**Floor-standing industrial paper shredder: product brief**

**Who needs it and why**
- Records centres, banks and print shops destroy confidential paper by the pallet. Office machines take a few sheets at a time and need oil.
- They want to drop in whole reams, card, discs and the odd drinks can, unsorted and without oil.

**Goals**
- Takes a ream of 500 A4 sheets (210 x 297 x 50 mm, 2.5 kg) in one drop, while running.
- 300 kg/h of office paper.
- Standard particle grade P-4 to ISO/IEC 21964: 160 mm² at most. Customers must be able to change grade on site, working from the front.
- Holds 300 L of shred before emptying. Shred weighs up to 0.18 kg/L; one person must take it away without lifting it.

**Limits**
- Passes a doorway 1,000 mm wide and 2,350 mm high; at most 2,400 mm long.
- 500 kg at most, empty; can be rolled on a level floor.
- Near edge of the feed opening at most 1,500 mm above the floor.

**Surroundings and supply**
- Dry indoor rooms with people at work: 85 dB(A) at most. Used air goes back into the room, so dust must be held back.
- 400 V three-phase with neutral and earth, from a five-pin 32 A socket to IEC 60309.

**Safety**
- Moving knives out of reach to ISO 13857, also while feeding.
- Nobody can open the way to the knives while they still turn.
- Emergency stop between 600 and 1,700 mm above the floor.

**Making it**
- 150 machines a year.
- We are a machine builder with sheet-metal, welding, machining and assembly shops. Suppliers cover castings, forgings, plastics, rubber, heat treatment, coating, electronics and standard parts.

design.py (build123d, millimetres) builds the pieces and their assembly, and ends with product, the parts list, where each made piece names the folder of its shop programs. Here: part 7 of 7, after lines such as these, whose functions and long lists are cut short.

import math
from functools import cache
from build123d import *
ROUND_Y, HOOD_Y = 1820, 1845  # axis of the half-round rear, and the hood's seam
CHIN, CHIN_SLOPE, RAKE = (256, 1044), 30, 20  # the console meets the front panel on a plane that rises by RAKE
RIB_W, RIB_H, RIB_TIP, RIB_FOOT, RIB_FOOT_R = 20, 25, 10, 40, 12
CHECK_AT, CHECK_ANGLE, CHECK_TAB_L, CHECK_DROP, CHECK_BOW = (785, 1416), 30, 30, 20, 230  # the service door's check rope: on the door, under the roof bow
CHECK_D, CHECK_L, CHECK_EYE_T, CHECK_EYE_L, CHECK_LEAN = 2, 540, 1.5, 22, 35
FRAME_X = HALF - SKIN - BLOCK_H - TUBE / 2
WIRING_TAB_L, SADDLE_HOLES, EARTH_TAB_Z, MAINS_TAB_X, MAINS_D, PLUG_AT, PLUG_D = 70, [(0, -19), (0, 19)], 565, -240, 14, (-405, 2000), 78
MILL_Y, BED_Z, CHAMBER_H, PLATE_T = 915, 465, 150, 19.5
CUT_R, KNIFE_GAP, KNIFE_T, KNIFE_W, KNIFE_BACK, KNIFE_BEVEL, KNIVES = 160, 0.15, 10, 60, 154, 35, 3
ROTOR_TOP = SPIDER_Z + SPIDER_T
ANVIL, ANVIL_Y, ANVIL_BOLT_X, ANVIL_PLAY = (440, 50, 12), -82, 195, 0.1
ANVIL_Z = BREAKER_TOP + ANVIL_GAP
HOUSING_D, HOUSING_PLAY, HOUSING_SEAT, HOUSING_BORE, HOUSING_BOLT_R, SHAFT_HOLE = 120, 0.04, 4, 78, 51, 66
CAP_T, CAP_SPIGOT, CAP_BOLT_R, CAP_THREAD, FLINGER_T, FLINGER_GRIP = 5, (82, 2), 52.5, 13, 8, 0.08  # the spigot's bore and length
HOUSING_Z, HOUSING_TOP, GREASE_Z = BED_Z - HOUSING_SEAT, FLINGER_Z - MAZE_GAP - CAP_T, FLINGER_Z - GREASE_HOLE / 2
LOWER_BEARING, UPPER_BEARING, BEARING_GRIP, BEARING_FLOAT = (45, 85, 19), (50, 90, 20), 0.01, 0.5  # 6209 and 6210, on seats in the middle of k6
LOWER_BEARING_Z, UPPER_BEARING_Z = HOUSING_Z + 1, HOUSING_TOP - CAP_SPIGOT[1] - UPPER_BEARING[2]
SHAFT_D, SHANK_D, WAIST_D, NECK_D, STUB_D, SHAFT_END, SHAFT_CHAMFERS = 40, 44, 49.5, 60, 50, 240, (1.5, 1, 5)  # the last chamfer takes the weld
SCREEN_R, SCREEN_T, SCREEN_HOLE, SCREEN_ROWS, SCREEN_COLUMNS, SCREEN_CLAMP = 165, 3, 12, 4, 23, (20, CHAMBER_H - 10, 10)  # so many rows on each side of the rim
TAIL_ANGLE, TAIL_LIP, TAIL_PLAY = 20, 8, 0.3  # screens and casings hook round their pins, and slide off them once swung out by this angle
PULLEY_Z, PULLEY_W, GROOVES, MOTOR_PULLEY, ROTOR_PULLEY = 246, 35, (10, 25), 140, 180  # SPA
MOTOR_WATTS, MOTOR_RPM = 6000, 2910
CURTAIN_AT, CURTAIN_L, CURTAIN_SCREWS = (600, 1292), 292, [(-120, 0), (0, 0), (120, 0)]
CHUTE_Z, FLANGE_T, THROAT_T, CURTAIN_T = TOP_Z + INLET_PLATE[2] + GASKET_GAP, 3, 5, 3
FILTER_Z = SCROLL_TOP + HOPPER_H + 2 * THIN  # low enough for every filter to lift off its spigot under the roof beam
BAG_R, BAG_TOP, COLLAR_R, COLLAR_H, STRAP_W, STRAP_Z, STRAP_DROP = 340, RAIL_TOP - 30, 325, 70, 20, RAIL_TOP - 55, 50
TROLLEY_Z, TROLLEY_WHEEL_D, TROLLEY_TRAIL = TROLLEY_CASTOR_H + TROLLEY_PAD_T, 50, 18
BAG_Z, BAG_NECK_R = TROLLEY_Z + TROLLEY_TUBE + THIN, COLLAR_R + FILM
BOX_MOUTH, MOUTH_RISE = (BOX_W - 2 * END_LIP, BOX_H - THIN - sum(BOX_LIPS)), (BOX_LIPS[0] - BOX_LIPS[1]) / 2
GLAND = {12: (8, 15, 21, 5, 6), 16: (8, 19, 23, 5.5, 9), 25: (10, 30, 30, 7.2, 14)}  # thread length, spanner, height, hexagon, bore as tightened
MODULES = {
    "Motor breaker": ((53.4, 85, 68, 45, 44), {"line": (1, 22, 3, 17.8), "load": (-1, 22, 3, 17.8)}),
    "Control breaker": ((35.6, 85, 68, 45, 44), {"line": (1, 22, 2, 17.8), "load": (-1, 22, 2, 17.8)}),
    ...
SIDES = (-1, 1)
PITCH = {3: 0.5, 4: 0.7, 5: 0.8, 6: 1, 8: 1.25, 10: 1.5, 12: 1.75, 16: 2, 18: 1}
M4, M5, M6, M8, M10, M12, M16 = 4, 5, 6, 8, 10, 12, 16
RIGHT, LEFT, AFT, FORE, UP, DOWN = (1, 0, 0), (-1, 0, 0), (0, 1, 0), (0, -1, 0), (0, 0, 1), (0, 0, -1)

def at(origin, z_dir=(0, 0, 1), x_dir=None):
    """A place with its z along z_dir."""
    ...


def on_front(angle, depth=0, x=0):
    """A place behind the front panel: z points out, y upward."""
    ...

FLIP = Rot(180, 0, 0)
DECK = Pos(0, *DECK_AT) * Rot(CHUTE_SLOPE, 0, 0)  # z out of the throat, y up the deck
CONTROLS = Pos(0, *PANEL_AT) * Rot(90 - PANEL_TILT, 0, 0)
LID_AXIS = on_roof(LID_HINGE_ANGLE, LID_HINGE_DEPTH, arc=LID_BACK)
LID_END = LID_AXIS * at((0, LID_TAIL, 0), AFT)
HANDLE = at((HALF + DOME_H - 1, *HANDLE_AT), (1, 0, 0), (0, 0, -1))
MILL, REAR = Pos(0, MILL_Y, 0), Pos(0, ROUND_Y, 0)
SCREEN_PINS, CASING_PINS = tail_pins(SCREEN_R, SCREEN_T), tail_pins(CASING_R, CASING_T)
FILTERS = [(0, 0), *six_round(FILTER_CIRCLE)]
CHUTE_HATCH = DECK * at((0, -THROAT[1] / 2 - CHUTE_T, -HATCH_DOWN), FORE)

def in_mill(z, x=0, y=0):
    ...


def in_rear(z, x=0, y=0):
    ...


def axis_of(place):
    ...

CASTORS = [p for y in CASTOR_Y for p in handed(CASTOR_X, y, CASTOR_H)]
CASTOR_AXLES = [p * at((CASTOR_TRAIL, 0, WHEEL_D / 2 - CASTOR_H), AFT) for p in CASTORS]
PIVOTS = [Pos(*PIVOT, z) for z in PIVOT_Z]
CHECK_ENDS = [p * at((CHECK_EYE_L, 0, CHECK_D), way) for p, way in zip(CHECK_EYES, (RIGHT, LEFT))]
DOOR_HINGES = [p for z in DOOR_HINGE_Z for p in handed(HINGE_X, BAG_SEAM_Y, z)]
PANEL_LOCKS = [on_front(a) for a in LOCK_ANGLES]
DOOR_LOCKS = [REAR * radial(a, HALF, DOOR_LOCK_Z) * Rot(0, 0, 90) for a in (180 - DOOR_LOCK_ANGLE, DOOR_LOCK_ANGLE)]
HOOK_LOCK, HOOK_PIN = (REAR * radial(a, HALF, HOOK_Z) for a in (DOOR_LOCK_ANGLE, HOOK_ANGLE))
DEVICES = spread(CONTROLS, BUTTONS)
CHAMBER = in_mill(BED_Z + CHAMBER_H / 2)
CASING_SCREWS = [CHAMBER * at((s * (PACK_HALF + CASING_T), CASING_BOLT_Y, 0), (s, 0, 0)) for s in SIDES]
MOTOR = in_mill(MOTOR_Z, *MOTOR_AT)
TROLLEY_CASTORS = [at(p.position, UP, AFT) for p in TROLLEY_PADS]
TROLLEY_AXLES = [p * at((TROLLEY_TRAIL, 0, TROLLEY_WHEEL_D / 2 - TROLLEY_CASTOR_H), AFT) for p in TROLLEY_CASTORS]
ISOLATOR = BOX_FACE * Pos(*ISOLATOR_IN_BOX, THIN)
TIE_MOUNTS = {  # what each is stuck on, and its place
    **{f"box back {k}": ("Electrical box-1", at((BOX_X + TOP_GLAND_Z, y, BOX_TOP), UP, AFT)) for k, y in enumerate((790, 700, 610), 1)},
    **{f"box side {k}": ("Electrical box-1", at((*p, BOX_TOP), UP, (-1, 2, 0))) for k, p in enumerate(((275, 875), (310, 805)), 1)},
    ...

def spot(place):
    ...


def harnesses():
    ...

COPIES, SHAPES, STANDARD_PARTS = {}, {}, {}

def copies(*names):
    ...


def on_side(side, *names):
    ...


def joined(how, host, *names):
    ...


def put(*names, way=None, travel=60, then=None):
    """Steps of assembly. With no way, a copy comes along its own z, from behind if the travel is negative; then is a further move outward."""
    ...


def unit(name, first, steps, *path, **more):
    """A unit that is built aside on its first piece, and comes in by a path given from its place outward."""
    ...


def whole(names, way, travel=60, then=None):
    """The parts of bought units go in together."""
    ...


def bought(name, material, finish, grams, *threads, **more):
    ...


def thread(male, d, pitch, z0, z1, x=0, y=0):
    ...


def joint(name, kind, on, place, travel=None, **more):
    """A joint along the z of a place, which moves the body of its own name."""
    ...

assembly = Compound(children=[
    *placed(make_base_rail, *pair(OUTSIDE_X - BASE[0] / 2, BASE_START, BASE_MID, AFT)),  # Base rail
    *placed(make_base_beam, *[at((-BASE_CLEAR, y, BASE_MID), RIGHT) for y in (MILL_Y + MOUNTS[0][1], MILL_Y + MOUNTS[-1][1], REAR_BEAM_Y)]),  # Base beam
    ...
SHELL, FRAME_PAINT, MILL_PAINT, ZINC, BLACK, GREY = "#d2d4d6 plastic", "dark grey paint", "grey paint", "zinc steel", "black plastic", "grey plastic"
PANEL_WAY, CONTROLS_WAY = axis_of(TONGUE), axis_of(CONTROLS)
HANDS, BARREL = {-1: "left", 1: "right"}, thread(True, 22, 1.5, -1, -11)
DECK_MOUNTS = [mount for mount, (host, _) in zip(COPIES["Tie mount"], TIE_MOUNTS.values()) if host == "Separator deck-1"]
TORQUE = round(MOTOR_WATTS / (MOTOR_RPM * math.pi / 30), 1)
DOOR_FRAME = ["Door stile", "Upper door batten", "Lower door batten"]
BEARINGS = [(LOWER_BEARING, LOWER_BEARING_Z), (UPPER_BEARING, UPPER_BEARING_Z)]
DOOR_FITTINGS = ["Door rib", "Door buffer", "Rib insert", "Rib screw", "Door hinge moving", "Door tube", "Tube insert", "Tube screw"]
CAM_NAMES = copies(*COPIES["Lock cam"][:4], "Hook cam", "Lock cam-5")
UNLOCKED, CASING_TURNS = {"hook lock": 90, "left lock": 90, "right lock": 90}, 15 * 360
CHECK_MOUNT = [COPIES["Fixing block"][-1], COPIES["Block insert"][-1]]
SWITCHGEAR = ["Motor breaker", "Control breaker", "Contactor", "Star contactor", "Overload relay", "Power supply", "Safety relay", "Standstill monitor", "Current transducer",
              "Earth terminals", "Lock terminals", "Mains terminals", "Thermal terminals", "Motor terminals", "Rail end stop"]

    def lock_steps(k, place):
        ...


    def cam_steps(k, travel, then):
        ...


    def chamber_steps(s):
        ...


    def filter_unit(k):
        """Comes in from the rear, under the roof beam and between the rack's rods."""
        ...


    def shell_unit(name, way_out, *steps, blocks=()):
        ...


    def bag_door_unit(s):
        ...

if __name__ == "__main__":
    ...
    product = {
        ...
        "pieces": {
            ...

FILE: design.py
            **{name: bought(f"row of {MODULES[name][1]['inner'][2]} feed-through terminal blocks 4 mm2 32 A", "nylon", GREY, 9 * MODULES[name][1]["inner"][2])
               for name in ("Lock terminals", "Mains terminals", "Thermal terminals", "Motor terminals")},
            "Earth terminals": bought("row of 5 earth terminal blocks 4 mm2", "nylon", "#9bb52a plastic", 75),
            **{name: bought(f"dome cable gland M{d} x 1.5 for {cable} mm", "nylon", GREY, grams, thread(True, d, 1.5, 0, -GLAND[d][0]))
               for name, d, cable, grams in (("Small gland", 12, "3.5 to 7", 4), ("Console gland", 16, "4.5 to 10", 7), ("Power gland", 25, "9 to 17", 20))},
            **{f"{name} gland nut": bought(f"gland locknut M{d} x 1.5", "nylon", GREY, grams, thread(False, d, 1.5, 0, 5)) for name, d, grams in (("Small", 12, 1), ("Console", 16, 1), ("Power", 25, 2))},
            "Tie mount": bought("self-adhesive cable tie mount 19 x 19", "nylon", "white plastic", 1),
            "Cable saddle": bought(f"cable saddle clamp {MAINS_D}, two holes", ZINC, ZINC, 15),
            "Mains plug": bought("mains plug IEC 60309 3P+N+E 32 A 400 V with phase inverter", "nylon", "red plastic", 290),
            "Rail end stop": bought("end clamp for a 35 mm rail", "nylon", GREY, 10),
        },
        "bodies": {
            "frame": copies("Base rail"),
            "motor": copies("Motor shaft", "Motor pulley", "Motor bush"),
            "rotor": copies("Rotor shaft", "Upper spider", "Lower spider", "Rotor arm", "Rotor knife", "Rotor knife screw", "Breaker knife", "Breaker screw",
                            "Upper bearing inner", "Lower bearing inner", "Bearing spacer", "Bearing circlip", "Flinger", "Grease nipple", "Key",
                            "Turbine hub", "Turbine disc", "Turbine vane", "Hub screw", "Hub sleeve", "Rotor pulley", "Rotor bush", "Shaft circlip"),
            "lid": copies("Feed lid", "Lid block", "Lid insert", "Lid hinge moving", "Lid screw"),
            "service door": copies("Service door", *DOOR_FRAME, "Pivot block", "Pivot insert", "Pivot screw", "Handle rose", "Lock nut-6",
                                   "Door magnet-1", "Rest block-3", "Roof buffer-2", "Roof screw-2", *CHECK_MOUNT, "Check eye-2", "Check screw-2"),
            "handle": copies("Lever handle", "Handle screw", "Lock cam-5", "Cam screw-6"),
            "isolator": copies("Isolator knob"),
            "front panel": copies("Front panel", "Front foam", "Cheek block-5", "Cheek block-6", "Pin insert", "Panel pin", "Rest block-1", "Rest block-2", "Tongue block",
                                  "Tongue insert", "Guard lock tongue", "Tongue screw", "Lock body-1", "Lock body-2", "Lock nut-1", "Lock nut-2"),
            "left bag door": copies("Bag door left", "Lock body-3", "Lock nut-3", "Door magnet-2", "Hook screw", "Hook sleeve", "Hook nut") + on_side(-1, *DOOR_FITTINGS),
            "right bag door": copies("Bag door right", "Lock body-4", "Lock nut-4", "Lock body-5", "Lock nut-5", "Door magnet-3", "Bag window", "Window screw", "Window nut")
                              + on_side(1, *DOOR_FITTINGS),
            **{f"{name} lock": [f"Lock plug-{k}", CAM_NAMES[k - 1], f"Cam screw-{k}"] for k, name in enumerate(("upper", "lower", "left", "right", "hook"), 1)},
            "trolley": copies("Trolley beam", "Trolley leg", "Trolley post", "Post plug", "Trolley handle", "Trolley pad", "Trolley pan", "Trolley ramp", "Trolley castor stem", "Waste bag"),
            "bag strap": copies("Bag strap"),
            **{f"{HANDS[s]} casing": on_side(s, "Casing half", "Casing foam") for s in SIDES},
            **{f"{HANDS[s]} casing screw": on_side(s, "Casing screw", "Casing washer") for s in SIDES},
            "emergency stop": copies("Emergency stop head", "Emergency stop lock"),
            "start": copies("Start button"),
            "stop": copies("Stop button"),
            **{f"{body} {k}": [copy] for body, *pieces in (("castor", "Castor fork", "Brake castor fork"), ("wheel", "Castor wheel", "Brake castor wheel"),
                                                           ("trolley castor", "Trolley castor"), ("trolley wheel", "Trolley wheel")) for k, copy in enumerate(copies(*pieces), 1)},
        },
        "joins": [
            *joined("weld", "Base rail", "Base beam", "Castor pad", "Front post", "Mid post", "Rear post"),

            *joined("weld", "Base beam", "Castor pad", "Pedestal", "Lower keeper", "Wiring tab", "Trolley stop"),
            *joined("weld", "Pedestal cap", "Pedestal", "Torque stop"),
            *joined("weld", "Front post", "Waist rail", "Upper rail", "Cross beam-1", "Guard lock plate"),
            *joined("weld", "Mid post", "Waist rail", "Upper rail", "Link rail", "Shell tab", "Pivot bracket", "Wiring tab"),
            *joined("weld", "Rear post", "Link rail", "Deck arm", "Door hinge pad"),
            *joined("weld", "Waist rail", "Cross beam", "Shell tab"),
            *joined("weld", "Upper rail", "Console post"),
            *joined("weld", "Roof bow", "Console post", "Mid post", "Rear post", "Roof beam", "Check tab"),
            *joined("weld", "Roof beam", "Lid hinge tab", "Hood bracket"),
            *joined("weld", "Cross beam", "Chute tab", "Nose bracket"),
            *joined("weld", "Nose bracket", "Upper keeper"),
            *joined("weld", "Upper spider", "Rotor shaft", "Rotor arm"),
            *joined("weld", "Lower spider", "Rotor arm"),
            *joined("weld", "Turbine disc", "Turbine hub", "Turbine vane"),
            *joined("weld", "Turbine hub", "Turbine vane"),
            *joined("weld", "Screen half", "Screen rim"),
            *joined("weld", "Fan floor", "Fan wall", "Fan cheek", "Fan ramp", "Tie spacer", "Shaft shroud"),
            *joined("weld", "Fan duct top", "Fan wall", "Fan cheek", "Fan ramp", "Spigot"),
            *joined("weld", "Electrical box", "Box front end", "Box rear end"),
            *joined("weld", "Isolator panel", "Cover lap"),
            *joined("weld", "Fan funnel", "Fan cover"),
            *joined("weld", "Chute hatch", "Hatch filler"),
            *joined("weld", "Chute side", "Chute floor", "Chute roof", "Chute divider", "Chute guide", "Chute foot", "Throat flange", "Curtain bar"),
            *joined("weld", "Separator deck", "Separator barrel", "Bag collar", "Shell tab", "Hood tab"),
            *joined("weld", "Separator floor", "Separator barrel", "Separator wall", "Separator cheek", "Separator inlet"),
            *joined("weld", "Separator lid", "Separator wall", "Separator cheek", "Separator inlet", "Vortex tube", "Dust hopper"),
            *joined("weld", "Separator inlet", "Spigot"),
            *joined("weld", "Filter plate", "Dust hopper", "Spigot", "Rack rod"),
            *joined("weld", "Trolley beam", "Trolley leg", "Trolley pan", "Trolley post-1", "Trolley pad-1", "Trolley pad-3"),
            *joined("weld", "Trolley leg", "Trolley pan", "Trolley post", "Trolley pad"),
            *joined("weld", "Trolley handle", "Trolley post"),
            *joined("weld", "Trolley ramp", "Trolley beam", "Trolley leg", "Trolley pan"),
            *[j for shell in ("Console", "Upper shell left", "Lower panel left", "Lower panel right", "Rear shell left", "Rear shell right", "Rear roof")
              for j in joined("glue", shell, "Fixing block", "Side foam")],
            *joined("glue", "Console", *COPIES["Cheek block"][:4]),
            *joined("glue", "Front panel", *COPIES["Cheek block"][4:], "Rest block", "Tongue block", "Front foam"),
            *joined("glue", "Service door", *DOOR_FRAME, "Pivot block", "Rest block", "Door magnet", CHECK_MOUNT[0]),
            *joined("glue", "Roof cover", "Cover block"),
            *joined("glue", "Feed lid", "Lid block"),
            *joined("glue", "Bag door left", "Door rib", "Door magnet"),
            *joined("glue", "Bag door right", "Door rib", "Door magnet"),
            *[[mount, host, "glue"] for mount, (host, _) in zip(COPIES["Tie mount"], TIE_MOUNTS.values())],
            *joined("glue", "Inlet plate", "Inlet gasket"),
            *joined("glue", "Fan door", "Fan door seal"),
            *joined("glue", "Fan duct top", "Fan gasket"),
            *joined("glue", "Electrical box", "Box gasket"),
            *joined("glue", "Casing half", "Casing foam"),
            *[[foam, wall, "glue"] for foam, wall in zip(copies("Chute side foam", "Chute slope foam"), copies("Chute side", "Chute floor", "Chute roof", "Chute roof"))],
            *joined("glue", "Door rib", "Door buffer"),
            *joined("press", "Base rail", "Base plug"),
            *[[plug, bar, "press"] for plug, bar in zip(COPIES["Tube plug"], copies("Upper rail", "Deck arm", "Roof bow", "Roof bow"))],
            *joined("press", "Trolley post", "Post plug"),
            *joined("press", "Front post", "Pin bush"),
            *[j for block in ("Fixing block", "Cover block", "Cheek block") for j in joined("press", block, "Block insert", "Pin insert")],
            *joined("press", "Lid block", "Lid insert"),
            *joined("press", "Pivot block", "Pivot insert"),
            *joined("press", "Tongue block", "Tongue insert"),
            *joined("press", "Door rib", "Rib insert", "Tube insert"),
            *joined("press", "Electrical box", "Cover standoff", "Plate standoff", "Earth stud-1"),
            *joined("press", "Box rear end", "Earth stud-2"),
            *joined("press", "Isolator panel", "Earth stud-3"),
            *joined("press", "Box cover", "Earth stud-4"),
            *joined("press", "Mounting plate", "Board standoff", "Rail nut"),
            *joined("press", "Fan floor", "Guard stud"),
            *joined("press", "Fan wall", "Fan stud"),
            *joined("press", "Chute floor", "Hatch stud"),
            *[j for post_name in ("Knife post", "Screen post") for j in joined("press", post_name, "Post dowel")],
            *joined("press", "Rotor shaft", "Upper bearing inner", "Lower bearing inner", "Flinger"),
            *joined("press", "Motor bush", "Motor shaft", "Motor pulley"),  # two screws draw a keyed taper bush tight all round
            *joined("press", "Rotor bush", "Rotor shaft", "Rotor pulley"),
            *joined("clamp", "Hose clamp", "Hose", "Filter bag"),
            *joined("clamp", "Spigot", "Hose", "Filter bag"),
            *joined("clamp", "Contact block", "Emergency stop collar", "Lamp bezel", "Button bezel"),  # a latch clips each block on its barrel
            *joined("clamp", "Meter clip", "Meter case"),
            *[j for rail in ("Short rail", "Long rail") for j in joined("snap", rail, *SWITCHGEAR)],
            *[[lid, duct, "snap"] for lid, duct in zip(copies("Narrow duct lid", "Wide duct lid"), copies("Narrow duct", "Wide duct", "Riser duct"))],
            *joined("snap", "Rotor shaft", "Shaft circlip", "Bearing circlip"),
            *joined("rests", "Bottom plate", "Screen pin", "Casing pin"),
            *joined("rests", "Trolley pan", "Waste bag"),
        ],
        "joints": [
            joint("motor", "hinge", "frame", MOTOR * FLIP),
            joint("rotor", "hinge", "frame", in_mill(UPPER_BEARING_Z) * FLIP),
            joint("lid", "hinge", "frame", at(LID_AXIS.position, LEFT), [0, 72], holds_by=["Lid hinge fixed-1", "Lid hinge moving-1"]),  # both hinges hold it alike
            joint("service door", "hinge", "frame", PIVOTS[0], [0, 90], after={"handle": 90}, holds_by="hand"),
            joint("handle", "hinge", "service door", HANDLE * FLIP, [0, 90], holds_by="hand"),
            joint("isolator", "hinge", "frame", ISOLATOR, [0, 90]),
            # The front panel snaps on its two pins, and is carried away by hand; the guard lock's bolt must also have let go of it
            joint("front panel", "slide", "frame", on_front(RAKE), [0, 120], after={"upper lock": 90, "lower lock": 90}, comes_out=True, holds_by=["Pin bush-1", "Panel pin-1"]),
            joint("upper lock", "hinge", "front panel", PANEL_LOCKS[0] * FLIP, [0, 90]),
            joint("lower lock", "hinge", "front panel", PANEL_LOCKS[1], [0, 90]),
            joint("left bag door", "hinge", "frame", DOOR_HINGES[0], [0, 180], after={"hook lock": 90, "left lock": 90}, holds_by="hand"),
            joint("right bag door", "hinge", "frame", DOOR_HINGES[1] * FLIP, [0, 180], after={"hook lock": 90, "right lock": 90}, holds_by="hand"),
            joint("left lock", "hinge", "left bag door", DOOR_LOCKS[0] * FLIP, [0, 90]),
            joint("right lock", "hinge", "right bag door", DOOR_LOCKS[1], [0, 90]),
            joint("hook lock", "hinge", "right bag door", HOOK_LOCK, [0, 90]),
            # The trolley rolls out between the doors on its own castors
            joint("trolley", "slide", "frame", at((0, ROUND_Y, TROLLEY_Z), AFT), [0, 800], comes_out=True,
                  after={**UNLOCKED, "left bag door": 90, "right bag door": 90, "bag strap": STRAP_DROP}),
            joint("bag strap", "slide", "trolley", in_rear(STRAP_Z) * FLIP, [0, STRAP_DROP], holds_by=["Bag strap-1", "Waste bag-1"]),
            *[joint(f"{HANDS[s]} casing screw", "screw", "frame", p, [0, CASING_TURNS], pitch=PITCH[M8], comes_out=True) for s, p in zip(SIDES, CASING_SCREWS)],
            # A casing half turns with its tail between pin and post; swung right out, it is drawn off the pin to the front and led out by hand
            *[joint(f"{HANDS[s]} casing", "hinge", "frame", MILL * at((*p, BED_Z), (0, 0, s)), [0, TAIL_ANGLE], after={f"{HANDS[s]} casing screw": CASING_TURNS}, holds_by="hand")
              for s, p in zip(SIDES, CASING_PINS)],
            joint("emergency stop", "slide", "frame", DEVICES[0] * FLIP, [0, 5]),
            joint("start", "slide", "frame", DEVICES[2] * FLIP, [0, 3]),
            joint("stop", "slide", "frame", DEVICES[3] * FLIP, [0, 3]),
            *[joint(f"castor {k}", "hinge", "frame", p) for k, p in enumerate(CASTORS, 1)],
            *[joint(f"wheel {k}", "hinge", f"castor {k}", p) for k, p in enumerate(CASTOR_AXLES, 1)],
            *[joint(f"trolley castor {k}", "hinge", "trolley", p) for k, p in enumerate(TROLLEY_CASTORS, 1)],
            *[joint(f"trolley wheel {k}", "hinge", f"trolley castor {k}", p) for k, p in enumerate(TROLLEY_AXLES, 1)],
        ],
        "stops": [
            {"joint": "service door", "at": 90, "between": ["Service door-1", "Pivot bracket-1"]},  # the check rope comes taut 2 degrees earlier and takes the load
            {"joint": "service door", "at": 0, "between": ["Rest block-3", "Upper rail-2"]},
            {"joint": "front panel", "at": 0, "between": ["Cheek block-6", "Front post-2"]},
            {"joint": "trolley", "at": 0, "between": ["Trolley pan-1", "Trolley stop-1"]},
        ],
        "bends": [["Waste bag-1", "Bag collar-1"]],
        "tolerances": {"Bottom plate": {"general": "ISO 2768-mK", "features": [{"at": [HOUSING_D / 2, 0, PLATE_T - HOUSING_SEAT / 2], "size": "H7"}]},
                       "Bearing housing": {"general": "ISO 2768-mK", "features": [
                           {"at": [(HOUSING_D - HOUSING_PLAY) / 2, 0, HOUSING_Z + HOUSING_SEAT / 2], "size": "h7"},
                           *[{"at": [outside / 2, 0, z + width / 2], "size": "H7"} for (_, outside, width), z in BEARINGS]]},
                       "Flinger": {"general": "ISO 2768-mK", "features": [{"at": [(NECK_D - FLINGER_GRIP) / 2, 0, FLINGER_T / 2], "size": "H7"}]},
                       "Rotor shaft": {"general": "ISO 2768-mK", "features": [{"at": [(bore + BEARING_GRIP) / 2, 0, z + width / 2], "size": "js6"} for (bore, _, width), z in BEARINGS]}},
        "beside": ["Mains plug-1"],
        # Supplies: 400 V three-phase with neutral and earth, 32 A plug, 5 x 4 to X1 and the isolator Q1; 24 V 2.5 A from G1, behind F2, its minus earthed.
        # Motor, 11.5 A: breaker F1, main, delta and star contactors K1 to K3, overload relay F3; 7 x 2.5 from X2, and 2 x 0.75 from X3 to its thermal switch.
        # Emergency stop, three door switches (4 x 0.25 each) and the guard lock's contacts: two channels in series into the safety relay K4.
        # The coils' rail is fed from 24 V through the overload contact and the thermal switch; the board switches each coil's plus side through a make contact of K4.
        # K4's signal contact, which closes when it has tripped, carries no coil current: the board only reads it.
        # K4 resets only by the start button, and only while all three contactors have dropped out.
        # Start, stop, three lamps and the load meter (from the transducer B1): 12 x 0.5 to the controller board.
        # Guard lock coil, 0.3 A: 6 x 0.5 from X4; its plus side passes the standstill monitor K5, which reads the coasting motor's voltage on winding U.
        # Bag level sensor: 3 x 0.34 to the controller board. Filter shaker, 0.6 A, run after each stop: 2 x 0.5 from the board.
        # Static: the antistatic bag, hose and filters are clamped on bare steel, and the trolley runs on conductive wheels and docks on bare stops.
        "harnesses": harnesses(),
        "cables": [{"d": CHECK_D, "finish": "stainless steel", "through": [
            ["frame", spot(CHECK_ENDS[0]), axis_of(CHECK_ENDS[0])],
            ["service door", [FRAME_X, CHECK_AT[0] + CHECK_BOW, round(sum(p.position.Z for p in CHECK_ENDS) / 2)], list(DOWN)],
            ["service door", spot(CHECK_ENDS[1]), axis_of(CHECK_ENDS[1])]]}],
        "couples": [{"follows": "rotor", "drive": "motor", "between": ["Rotor pulley-1", "Motor pulley-1"], "belt": "Belt-1"}],
        "drives": [{"joint": "motor", "by": ["Motor housing-1", "Motor shaft-1"], "rated": TORQUE, "peak": round(2.5 * TORQUE), "speed": 6 * MOTOR_RPM, "brake": False}],
        "tools": [{"on": "Upper spider-1", "at": [0, MILL_Y, ROTOR_TOP], "payload_kg": 2.5}],  # one charge of 500 sheets
        # M6 screws that cross a tube or go into an insert are tightened to 2.5 N m, which the tube's wall and the ABS bear.
        "order": [
            {"put": ["Base beam-1"]},
            *put("Base rail", way=UP), *put("Base beam-2", "Base beam-3", "Pedestal", "Pedestal cap", "Torque stop", "Trolley stop", "Lower keeper", "Front post", "Mid post", "Rear post", way=UP),
            *put("Castor pad", way=DOWN),
            *[step for s in SIDES for step in put(*on_side(s, "Waist rail", "Upper rail", "Link rail", "Deck arm", "Console post", "Roof bow"), way=(s, 0, 0))],
            *put("Roof beam", "Cross beam", "Nose bracket", way=UP), *put("Upper keeper", "Check tab", way=DOWN), *put("Chute tab", "Hood bracket", "Door hinge pad", way=AFT),
            *put("Lid hinge tab", "Pivot bracket", "Wiring tab-1", way=FORE), *put("Wiring tab-2", way=AFT), *put("Guard lock plate", *COPIES["Shell tab"][2:], way=LEFT),
            *whole(["Castor plate", "Castor fork", "Castor wheel"], DOWN), *whole(["Brake castor plate", "Brake castor fork", "Brake castor wheel"], DOWN),
            *[step for s in SIDES for step in put(*on_side(s, "Castor washer", "Castor bolt"), travel=25, then=(s * 200, 0, 0))],
            *put("Base plug", "Tube plug", travel=20),
            *whole(["Mount foot", "Mount rubber", "Mount top"], UP),
            *put("Pin bush", "Guard lock", "Guard lock screw", "Door switch", "Switch screw"),
            *unit("mill", "Bottom plate", [
                *put("Knife post", "Screen post", "Motor post", *COPIES["Post dowel"][::2], *COPIES["Post screw"][::2]),
                *unit("rotor", "Upper spider", [
                    *put("Rotor arm", "Lower spider", "Rotor shaft", way=DOWN, travel=180),
                    *put("Rotor knife", "Breaker knife", travel=-60), *put("Rotor knife screw", "Breaker screw", "Grease nipple"), *put("Flinger", way=DOWN, travel=400),
                    *unit("spindle", "Bearing housing", [*whole(["Upper bearing outer", "Upper bearing inner"], UP), *put("Bearing cap", "Cap screw")], (0, 0, -400)),
                    *put("Bearing spacer", way=DOWN, travel=400),
                    *whole(["Lower bearing outer", "Lower bearing inner"], DOWN, 280), *put("Bearing circlip", way=DOWN, travel=280)], (0, 0, 400)),
                *put("Housing screw", "Top plate", *COPIES["Post dowel"][1::2], *COPIES["Post screw"][1::2]), *put("Screen pin", "Casing pin", travel=200),
                *put("Anvil shim", "Breaker anvil", "Anvil screw", "Inlet plate", "Inlet cover", "Inlet screw", "Inlet gasket"),
                *put("Bed knife", "Knife clamp bar", way=RIGHT), *put("Bed knife screw", "Gap adjuster", "Adjuster nut"),
                *put("Key-1", travel=30),
                *unit("funnel", "Fan funnel", put("Fan cover", way=DOWN), (0, 0, -220)), *put("Funnel screw", travel=80),
                *unit("turbine", "Turbine hub", [*put("Turbine disc", way=DOWN), *put("Turbine vane")], (0, 0, -160)),
                *put("Hub screw", travel=30), *put("Hub sleeve", way=DOWN),
                *unit("fan casing", "Fan floor", [
                    *put("Guard stud", travel=-20), *unit("volute", "Fan wall", put("Fan stud", travel=-20), (0, 0, 100)),
                    *put("Fan cheek", "Fan ramp", "Fan duct top", "Spigot-1", "Tie spacer", "Shaft shroud", "Fan gasket", travel=100)], (0, 0, -220)),
                *put(*COPIES["Tie bolt"][:2]), *put(*COPIES["Tie bolt"][2:], travel=40, then=(0, 200, 0)), *put("Key-2", travel=30),
                *unit("fan door", "Fan door", put("Fan door seal", way=AFT), (0, -60, 0)), *put("Fan washer", "Fan nut", travel=20),
                *put("Jack screw", travel=160), *put(*COPIES["Tension nut"][:4], *COPIES["Tension washer"][:4], way=AFT, travel=90),
                *put("Motor plate", way=AFT, travel=70, then=(0, 0, 300)), *put(*COPIES["Tension washer"][4:], *COPIES["Tension nut"][4:]),
                *whole(["Motor housing", "Motor cowl", "Motor shaft"], UP, 450),
                *[step for s in SIDES for step in put(*on_side(s, "Foot washer", "Foot bolt"), travel=32, then=(s * 40, 0, 0))],
                *put("Rotor pulley", "Rotor bush", "Shaft circlip", "Motor pulley", way=DOWN),
                {"put": ["Belt-1"], "in_place": "wound"},  # the endless belt is laid in while the motor's pulley is loose
                *put("Motor bush", "Belt guard", way=DOWN, travel=80), *put("Guard nut"),
                # The belt's pull tilts the rotor toward the bed knife, so the knife's gap is set now, before the chamber is shut.
                *chamber_steps(-1), *chamber_steps(1), *put("Casing washer", "Casing screw", travel=30)], (0, 0, 5), (0, 1300, 0)),
            *put("Mount washer", "Mount bolt"),
            *unit("chute", "Chute side-1", [
                *unit("slope", "Chute floor", put("Hatch stud", travel=-20), (330, 0, 0)), *put("Chute roof", "Chute divider", "Curtain bar", "Chute side-2", way=RIGHT, travel=330),
                *put("Chute guide", "Chute foot", way=DOWN, travel=160), *put("Throat flange"),
                *unit("hatch", "Chute hatch", put("Hatch filler"), [60 * v for v in axis_of(CHUTE_HATCH)]), *put("Hatch nut"),
                {"put": ["Curtain-1"], "path": [[0, 0, -30], [0, MILL_Y - CURTAIN_AT[0], CURTAIN_AT[0] - MILL_Y + 30], [0, 0, -400]]},
                *put("Curtain strip", way=axis_of(DECK), travel=600), *put("Curtain screw", travel=20, then=(0, -300, 300)),
                *put("Chute side foam-1", way=LEFT), *put("Chute side foam-2", way=RIGHT), *put(*COPIES["Chute slope foam"][:2]), *put("Chute slope foam-3")],
                (0, 0, 5), (0, 60, 0), (0, 0, 55), (0, 1600, 0)),
            *put("Chute washer", "Chute bolt", travel=20, then=(0, 0, 40)),
            *unit("tray", "Feed tray", put("Lid buffer", "Buffer nut"), (0, -300, 0)), *put("Tray washer", "Tray screw"),
            *unit("hose", "Hose", [*put("Hose clamp-1", way=DOWN), *put("Hose clamp-2", way=AFT)], (0, 0, 60), (0, 700, 0)),
            *unit("separator", "Separator deck", [
                *put("Separator barrel", "Separator floor", "Separator wall", "Separator cheek", "Separator inlet", "Separator lid", "Dust hopper", "Filter plate",
                     "Shell tab-1", "Shell tab-2", "Hood tab", way=UP, travel=170),
                *put(*COPIES["Spigot"][1:], "Rack rod"), *put("Vortex tube", "Bag collar", way=DOWN, travel=310), *put("Level sensor"),
                *put(*DECK_MOUNTS, travel=3, then=(0, -150, 0))], (0, 600, 0)),
            *put("Deck washer", "Deck screw", "Deck nut"),
            *[step for k in sorted(range(len(FILTERS)), key=lambda k: (round(FILTERS[k][1]), -abs(FILTERS[k][0]))) for step in filter_unit(k)],
            *put(*COPIES["Rack nut"][:3], "Filter rack", way=UP, travel=35, then=(0, 600, 0)),
            *put(*COPIES["Rack nut"][3:], "Filter nut", "Filter shaker", "Shaker screw", travel=25),
            *unit("electrical box", "Electrical box", [
                *put("Box front end", "Box rear end"),
                *put(*COPIES["Cover standoff"][::2], travel=-20, then=(0, 0, 40)), *put(*COPIES["Cover standoff"][1::2], travel=-20, then=(0, 0, -40)),
                *put("Plate standoff", "Earth stud-1", "Earth stud-2", travel=-20),
                *unit("switchgear", "Mounting plate", [
                    *put("Board standoff", travel=-20), *put("Rail nut", travel=20),
                    *put("Short rail", "Long rail", "Narrow duct", "Wide duct", "Riser duct", "Rail screw", "Controller board", "Board screw", *SWITCHGEAR)],
                    (20, 0, MOUTH_RISE), (180, 0, 0)),
                *put("Plate screw", "Box gasket")], (250, 0, 0)),
            *put(*COPIES["Box washer"][:2], way=RIGHT), *put(*COPIES["Box washer"][2:], "Box screw", "Box nut", travel=80),
            # The large glands go in first, while their spanner has room.
            *[step for size in ("Power", "Console", "Small") for step in put(f"{size} gland", travel=80) + put(f"{size} gland nut", travel=45, then=(200, -10, 0))],
            *put(*[mount for mount in COPIES["Tie mount"] if mount not in DECK_MOUNTS], travel=80),
            *put("Wide duct lid", "Narrow duct lid", travel=20, then=(130, 0, 9)),
            *unit("isolator", "Isolator panel", [
                *put("Earth stud-3", travel=-20), *put("Cover lap", "Isolator body"), *whole(["Isolator plate", "Isolator knob"], RIGHT), *put("Isolator screw")], (80, 0, 0)),
            *put("Earth washer-3", "Earth lock washer-3", "Earth nut-3", travel=20, then=(0, 120, 0)),
            *put("Mains plug", way=LEFT), *put("Cable saddle", "Saddle screw", "Terminal lid", "Terminal lid washer", "Terminal lid screw", travel=20),
            *put(*[f"{name}-{k}" for name in ("Earth washer", "Earth lock washer") for k in (1, 2, 5, 6, 7)], *COPIES["Earth nut"][:2], "Earth screw", travel=20),
            *shell_unit(
                "Console", (0, -450, 0), *put("Control plate"),
                *whole(["Emergency stop collar", "Emergency stop head", "Emergency stop lock"], CONTROLS_WAY), *whole(["Lamp bezel", "Lamp lens"], CONTROLS_WAY),
                *whole(["Button bezel-1", "Start button"], CONTROLS_WAY), *whole(["Button bezel-2", "Stop button"], CONTROLS_WAY),
                *whole(["Meter case", "Meter dial", "Meter glass"], CONTROLS_WAY), *put("Button nut", "Contact block", "Meter clip"), blocks=COPIES["Cheek block"][:4]),
            *put("Chin screw", travel=15, then=(150, 120, 0)),
            *[step for s in SIDES for step in put(*on_side(s, "Console screw"), travel=110)],
            *unit("box cover", "Box cover", [*put("Earth stud-4", travel=-20), *put("Earth washer-4", "Earth lock washer-4", "Earth nut-4", travel=20)], (60, 0, 0)), *put("Cover screw"),
            *unit("front panel", "Front panel", [
                *put("Front foam", "Tongue block", way=AFT), *put(*COPIES["Cheek block"][4:], *COPIES["Rest block"][:2], "Pin insert", "Panel pin"),
                *put("Tongue insert", travel=20), *put("Guard lock tongue", travel=-60), *put("Tongue screw", travel=20),
                *[step for k, p in enumerate(PANEL_LOCKS, 1) for step in lock_steps(k, p)]], [200 * v for v in PANEL_WAY]),
            *cam_steps(1, 10, (-300, 100, -60)), *cam_steps(2, 10, (-80, 20, 0)),
            *whole(["Lid hinge fixed", "Lid hinge moving"], axis_of(LID_END * FLIP), 20, then=(0, -120, 160)),
            *[step for s in SIDES for step in put(*on_side(s, "Lid tab screw"), travel=15, then=(s * 80, 0, 0))],
            *unit("lid", "Feed lid", [*put("Lid block", travel=-30), *put("Lid insert")], (0, -200, 200)), *put("Lid screw", travel=60),
            *put("Pivot washer", "Check eye-1", "Check screw-1", travel=20),
            *unit("service door", "Service door", [
                *put("Pivot block", *DOOR_FRAME, "Rest block-3", "Door magnet-1", *CHECK_MOUNT, way=LEFT), *put("Pivot insert", travel=20),
                *put("Roof buffer-2", travel=-30), *put("Roof screw-2"),
                *whole(["Handle rose", "Lever handle"], RIGHT, 100), *put("Lock nut-6", "Handle screw", travel=100)], (200, 0, 0)),
            *put("Pivot screw", travel=25, then=(-100, 0, 0)), *cam_steps(6, 20, (0, 0, 60)), *put("Check eye-2", "Check screw-2", travel=20),
            *[step for s in SIDES for name in ("Lower panel", "Rear shell") for step in shell_unit(f"{name} {HANDS[s]}", (s * 200, 0, 0))],
            *shell_unit("Upper shell left", (-200, 0, 0), *put("Roof buffer-1", travel=-30), *put("Roof screw-1")),
            *[step for screw in COPIES["Shell screw"][:-2] for step in put(screw, travel=42)], *put(*COPIES["Shell screw"][-2:], travel=42, then=(80, 150, 0)),
            *put(*COPIES["Tab screw"][:2], travel=20), *put("Tab screw-3"), *put(*COPIES["Tab screw"][3:]),
            *shell_unit("Roof cover", (0, -100, 200)), *shell_unit("Rear roof", (0, 0, 200)), *put("Beam screw", travel=42),
            *put("Rear hood", way=UP, travel=5, then=(0, 450, 0)), *put("Hood washer", "Hood screw"),
            *unit("trolley", "Trolley beam", [
                *put("Trolley leg", "Trolley pan", "Trolley post", way=UP), *put("Trolley ramp", "Trolley pad", way=DOWN), *put("Trolley handle", way=AFT), *put("Post plug"),
                *whole(["Trolley castor stem", "Trolley castor", "Trolley wheel"], DOWN)], (0, 800, 0)),
            {"put": ["Waste bag-1"], "in_place": "opened"}, {"put": ["Bag strap-1"], "in_place": "wound"},
            *bag_door_unit(-1), *bag_door_unit(1), *cam_steps(5, 15, (0, 0, -200)),
            *put("Hook sleeve", travel=RIB_W + 2, then=(0, 0, -200)), *put("Hook screw"), *put("Hook nut", travel=15, then=(0, 0, -200)),
        ],
        "show": [
            {"move": {"start": 3}, "seconds": 0.3},
            {"move": {"start": 0, "motor": 720, "lid": 72}, "seconds": 1},
            {"move": {"motor": 2880}, "seconds": 1, "steady": True},
            {"move": {"motor": 3600, "lid": 0, "stop": 3}, "seconds": 0.8},
            {"move": {"stop": 0, **UNLOCKED, "upper lock": 90, "lower lock": 90}, "seconds": 0.4},
            {"move": {"front panel": 120, "left bag door": 100, "right bag door": 100}, "seconds": 1.2},  # the guard lock lets go only while the power is on
            {"move": {"isolator": 90, "handle": 90, "bag strap": STRAP_DROP}, "seconds": 0.4},
            {"move": {"service door": 90, "trolley": 800}, "seconds": 1.2},
        ],
        "spec": {
            "size": [2120, 900, 2100],  # 800 over the panels, without handle, hinges and plug
            "grams": 440000, "volts": 400, "watts": MOTOR_WATTS,
            "rpm": round(MOTOR_RPM * MOTOR_PULLEY / ROTOR_PULLEY),
            "work": [{"drive": "motor", "by": "motor", "out": "rotor", "travel": 280, "newtons": 23000, "rated": 1000 * TORQUE}],  # in one turn of the motor
            "loads": [{"joint": "rotor", "newton_metres": round(2.5 * TORQUE * ROTOR_PULLEY / MOTOR_PULLEY)},  # the motor's pull-out torque, through the belt
                      {"on": "Bed knife-1", "newtons": 5000, "way": list(LEFT), "at": [KNIFE_T / 2, MILL_Y - CUT_R - 2, CHAMBER.position.Z]},
                      {"on": "Breaker anvil-1", "newtons": 5000, "way": list(FORE), "at": [0, MILL_Y + ANVIL_Y + ANVIL[1] / 2, ANVIL_Z + 2]},
                      {"on": "Trolley pan-1", "newtons": 700, "way": list(DOWN), "at": [0, ROUND_Y, BAG_Z]}],  # a full bag
            "flows": [{"of": "air", "bar": 0.01, "in": [0, MILL_Y, CHUTE_Z + 100], "out": [0, ROUND_Y, FILTER_Z + 25], "bore": SCREEN_HOLE}],  # the bore is one hole of the screen
            "mates": [["Motor plate-1", "IEC 132S base"], ["Rotor shaft-1", "keyed shaft 40"], ["Turbine hub-1", "keyed hub 40"],
                      *[[copy, f"{seat} seat {size}"] for copy, seat in (("Bearing housing-1", "housing"), ("Rotor shaft-1", "shaft")) for size in (6209, 6210)],
                      ["Control plate-1", "22 hole", list(DEVICES[2].position), CONTROLS_WAY], ["Control plate-1", "cutout 48", list(CONTROLS.position), CONTROLS_WAY]],
        },
    }
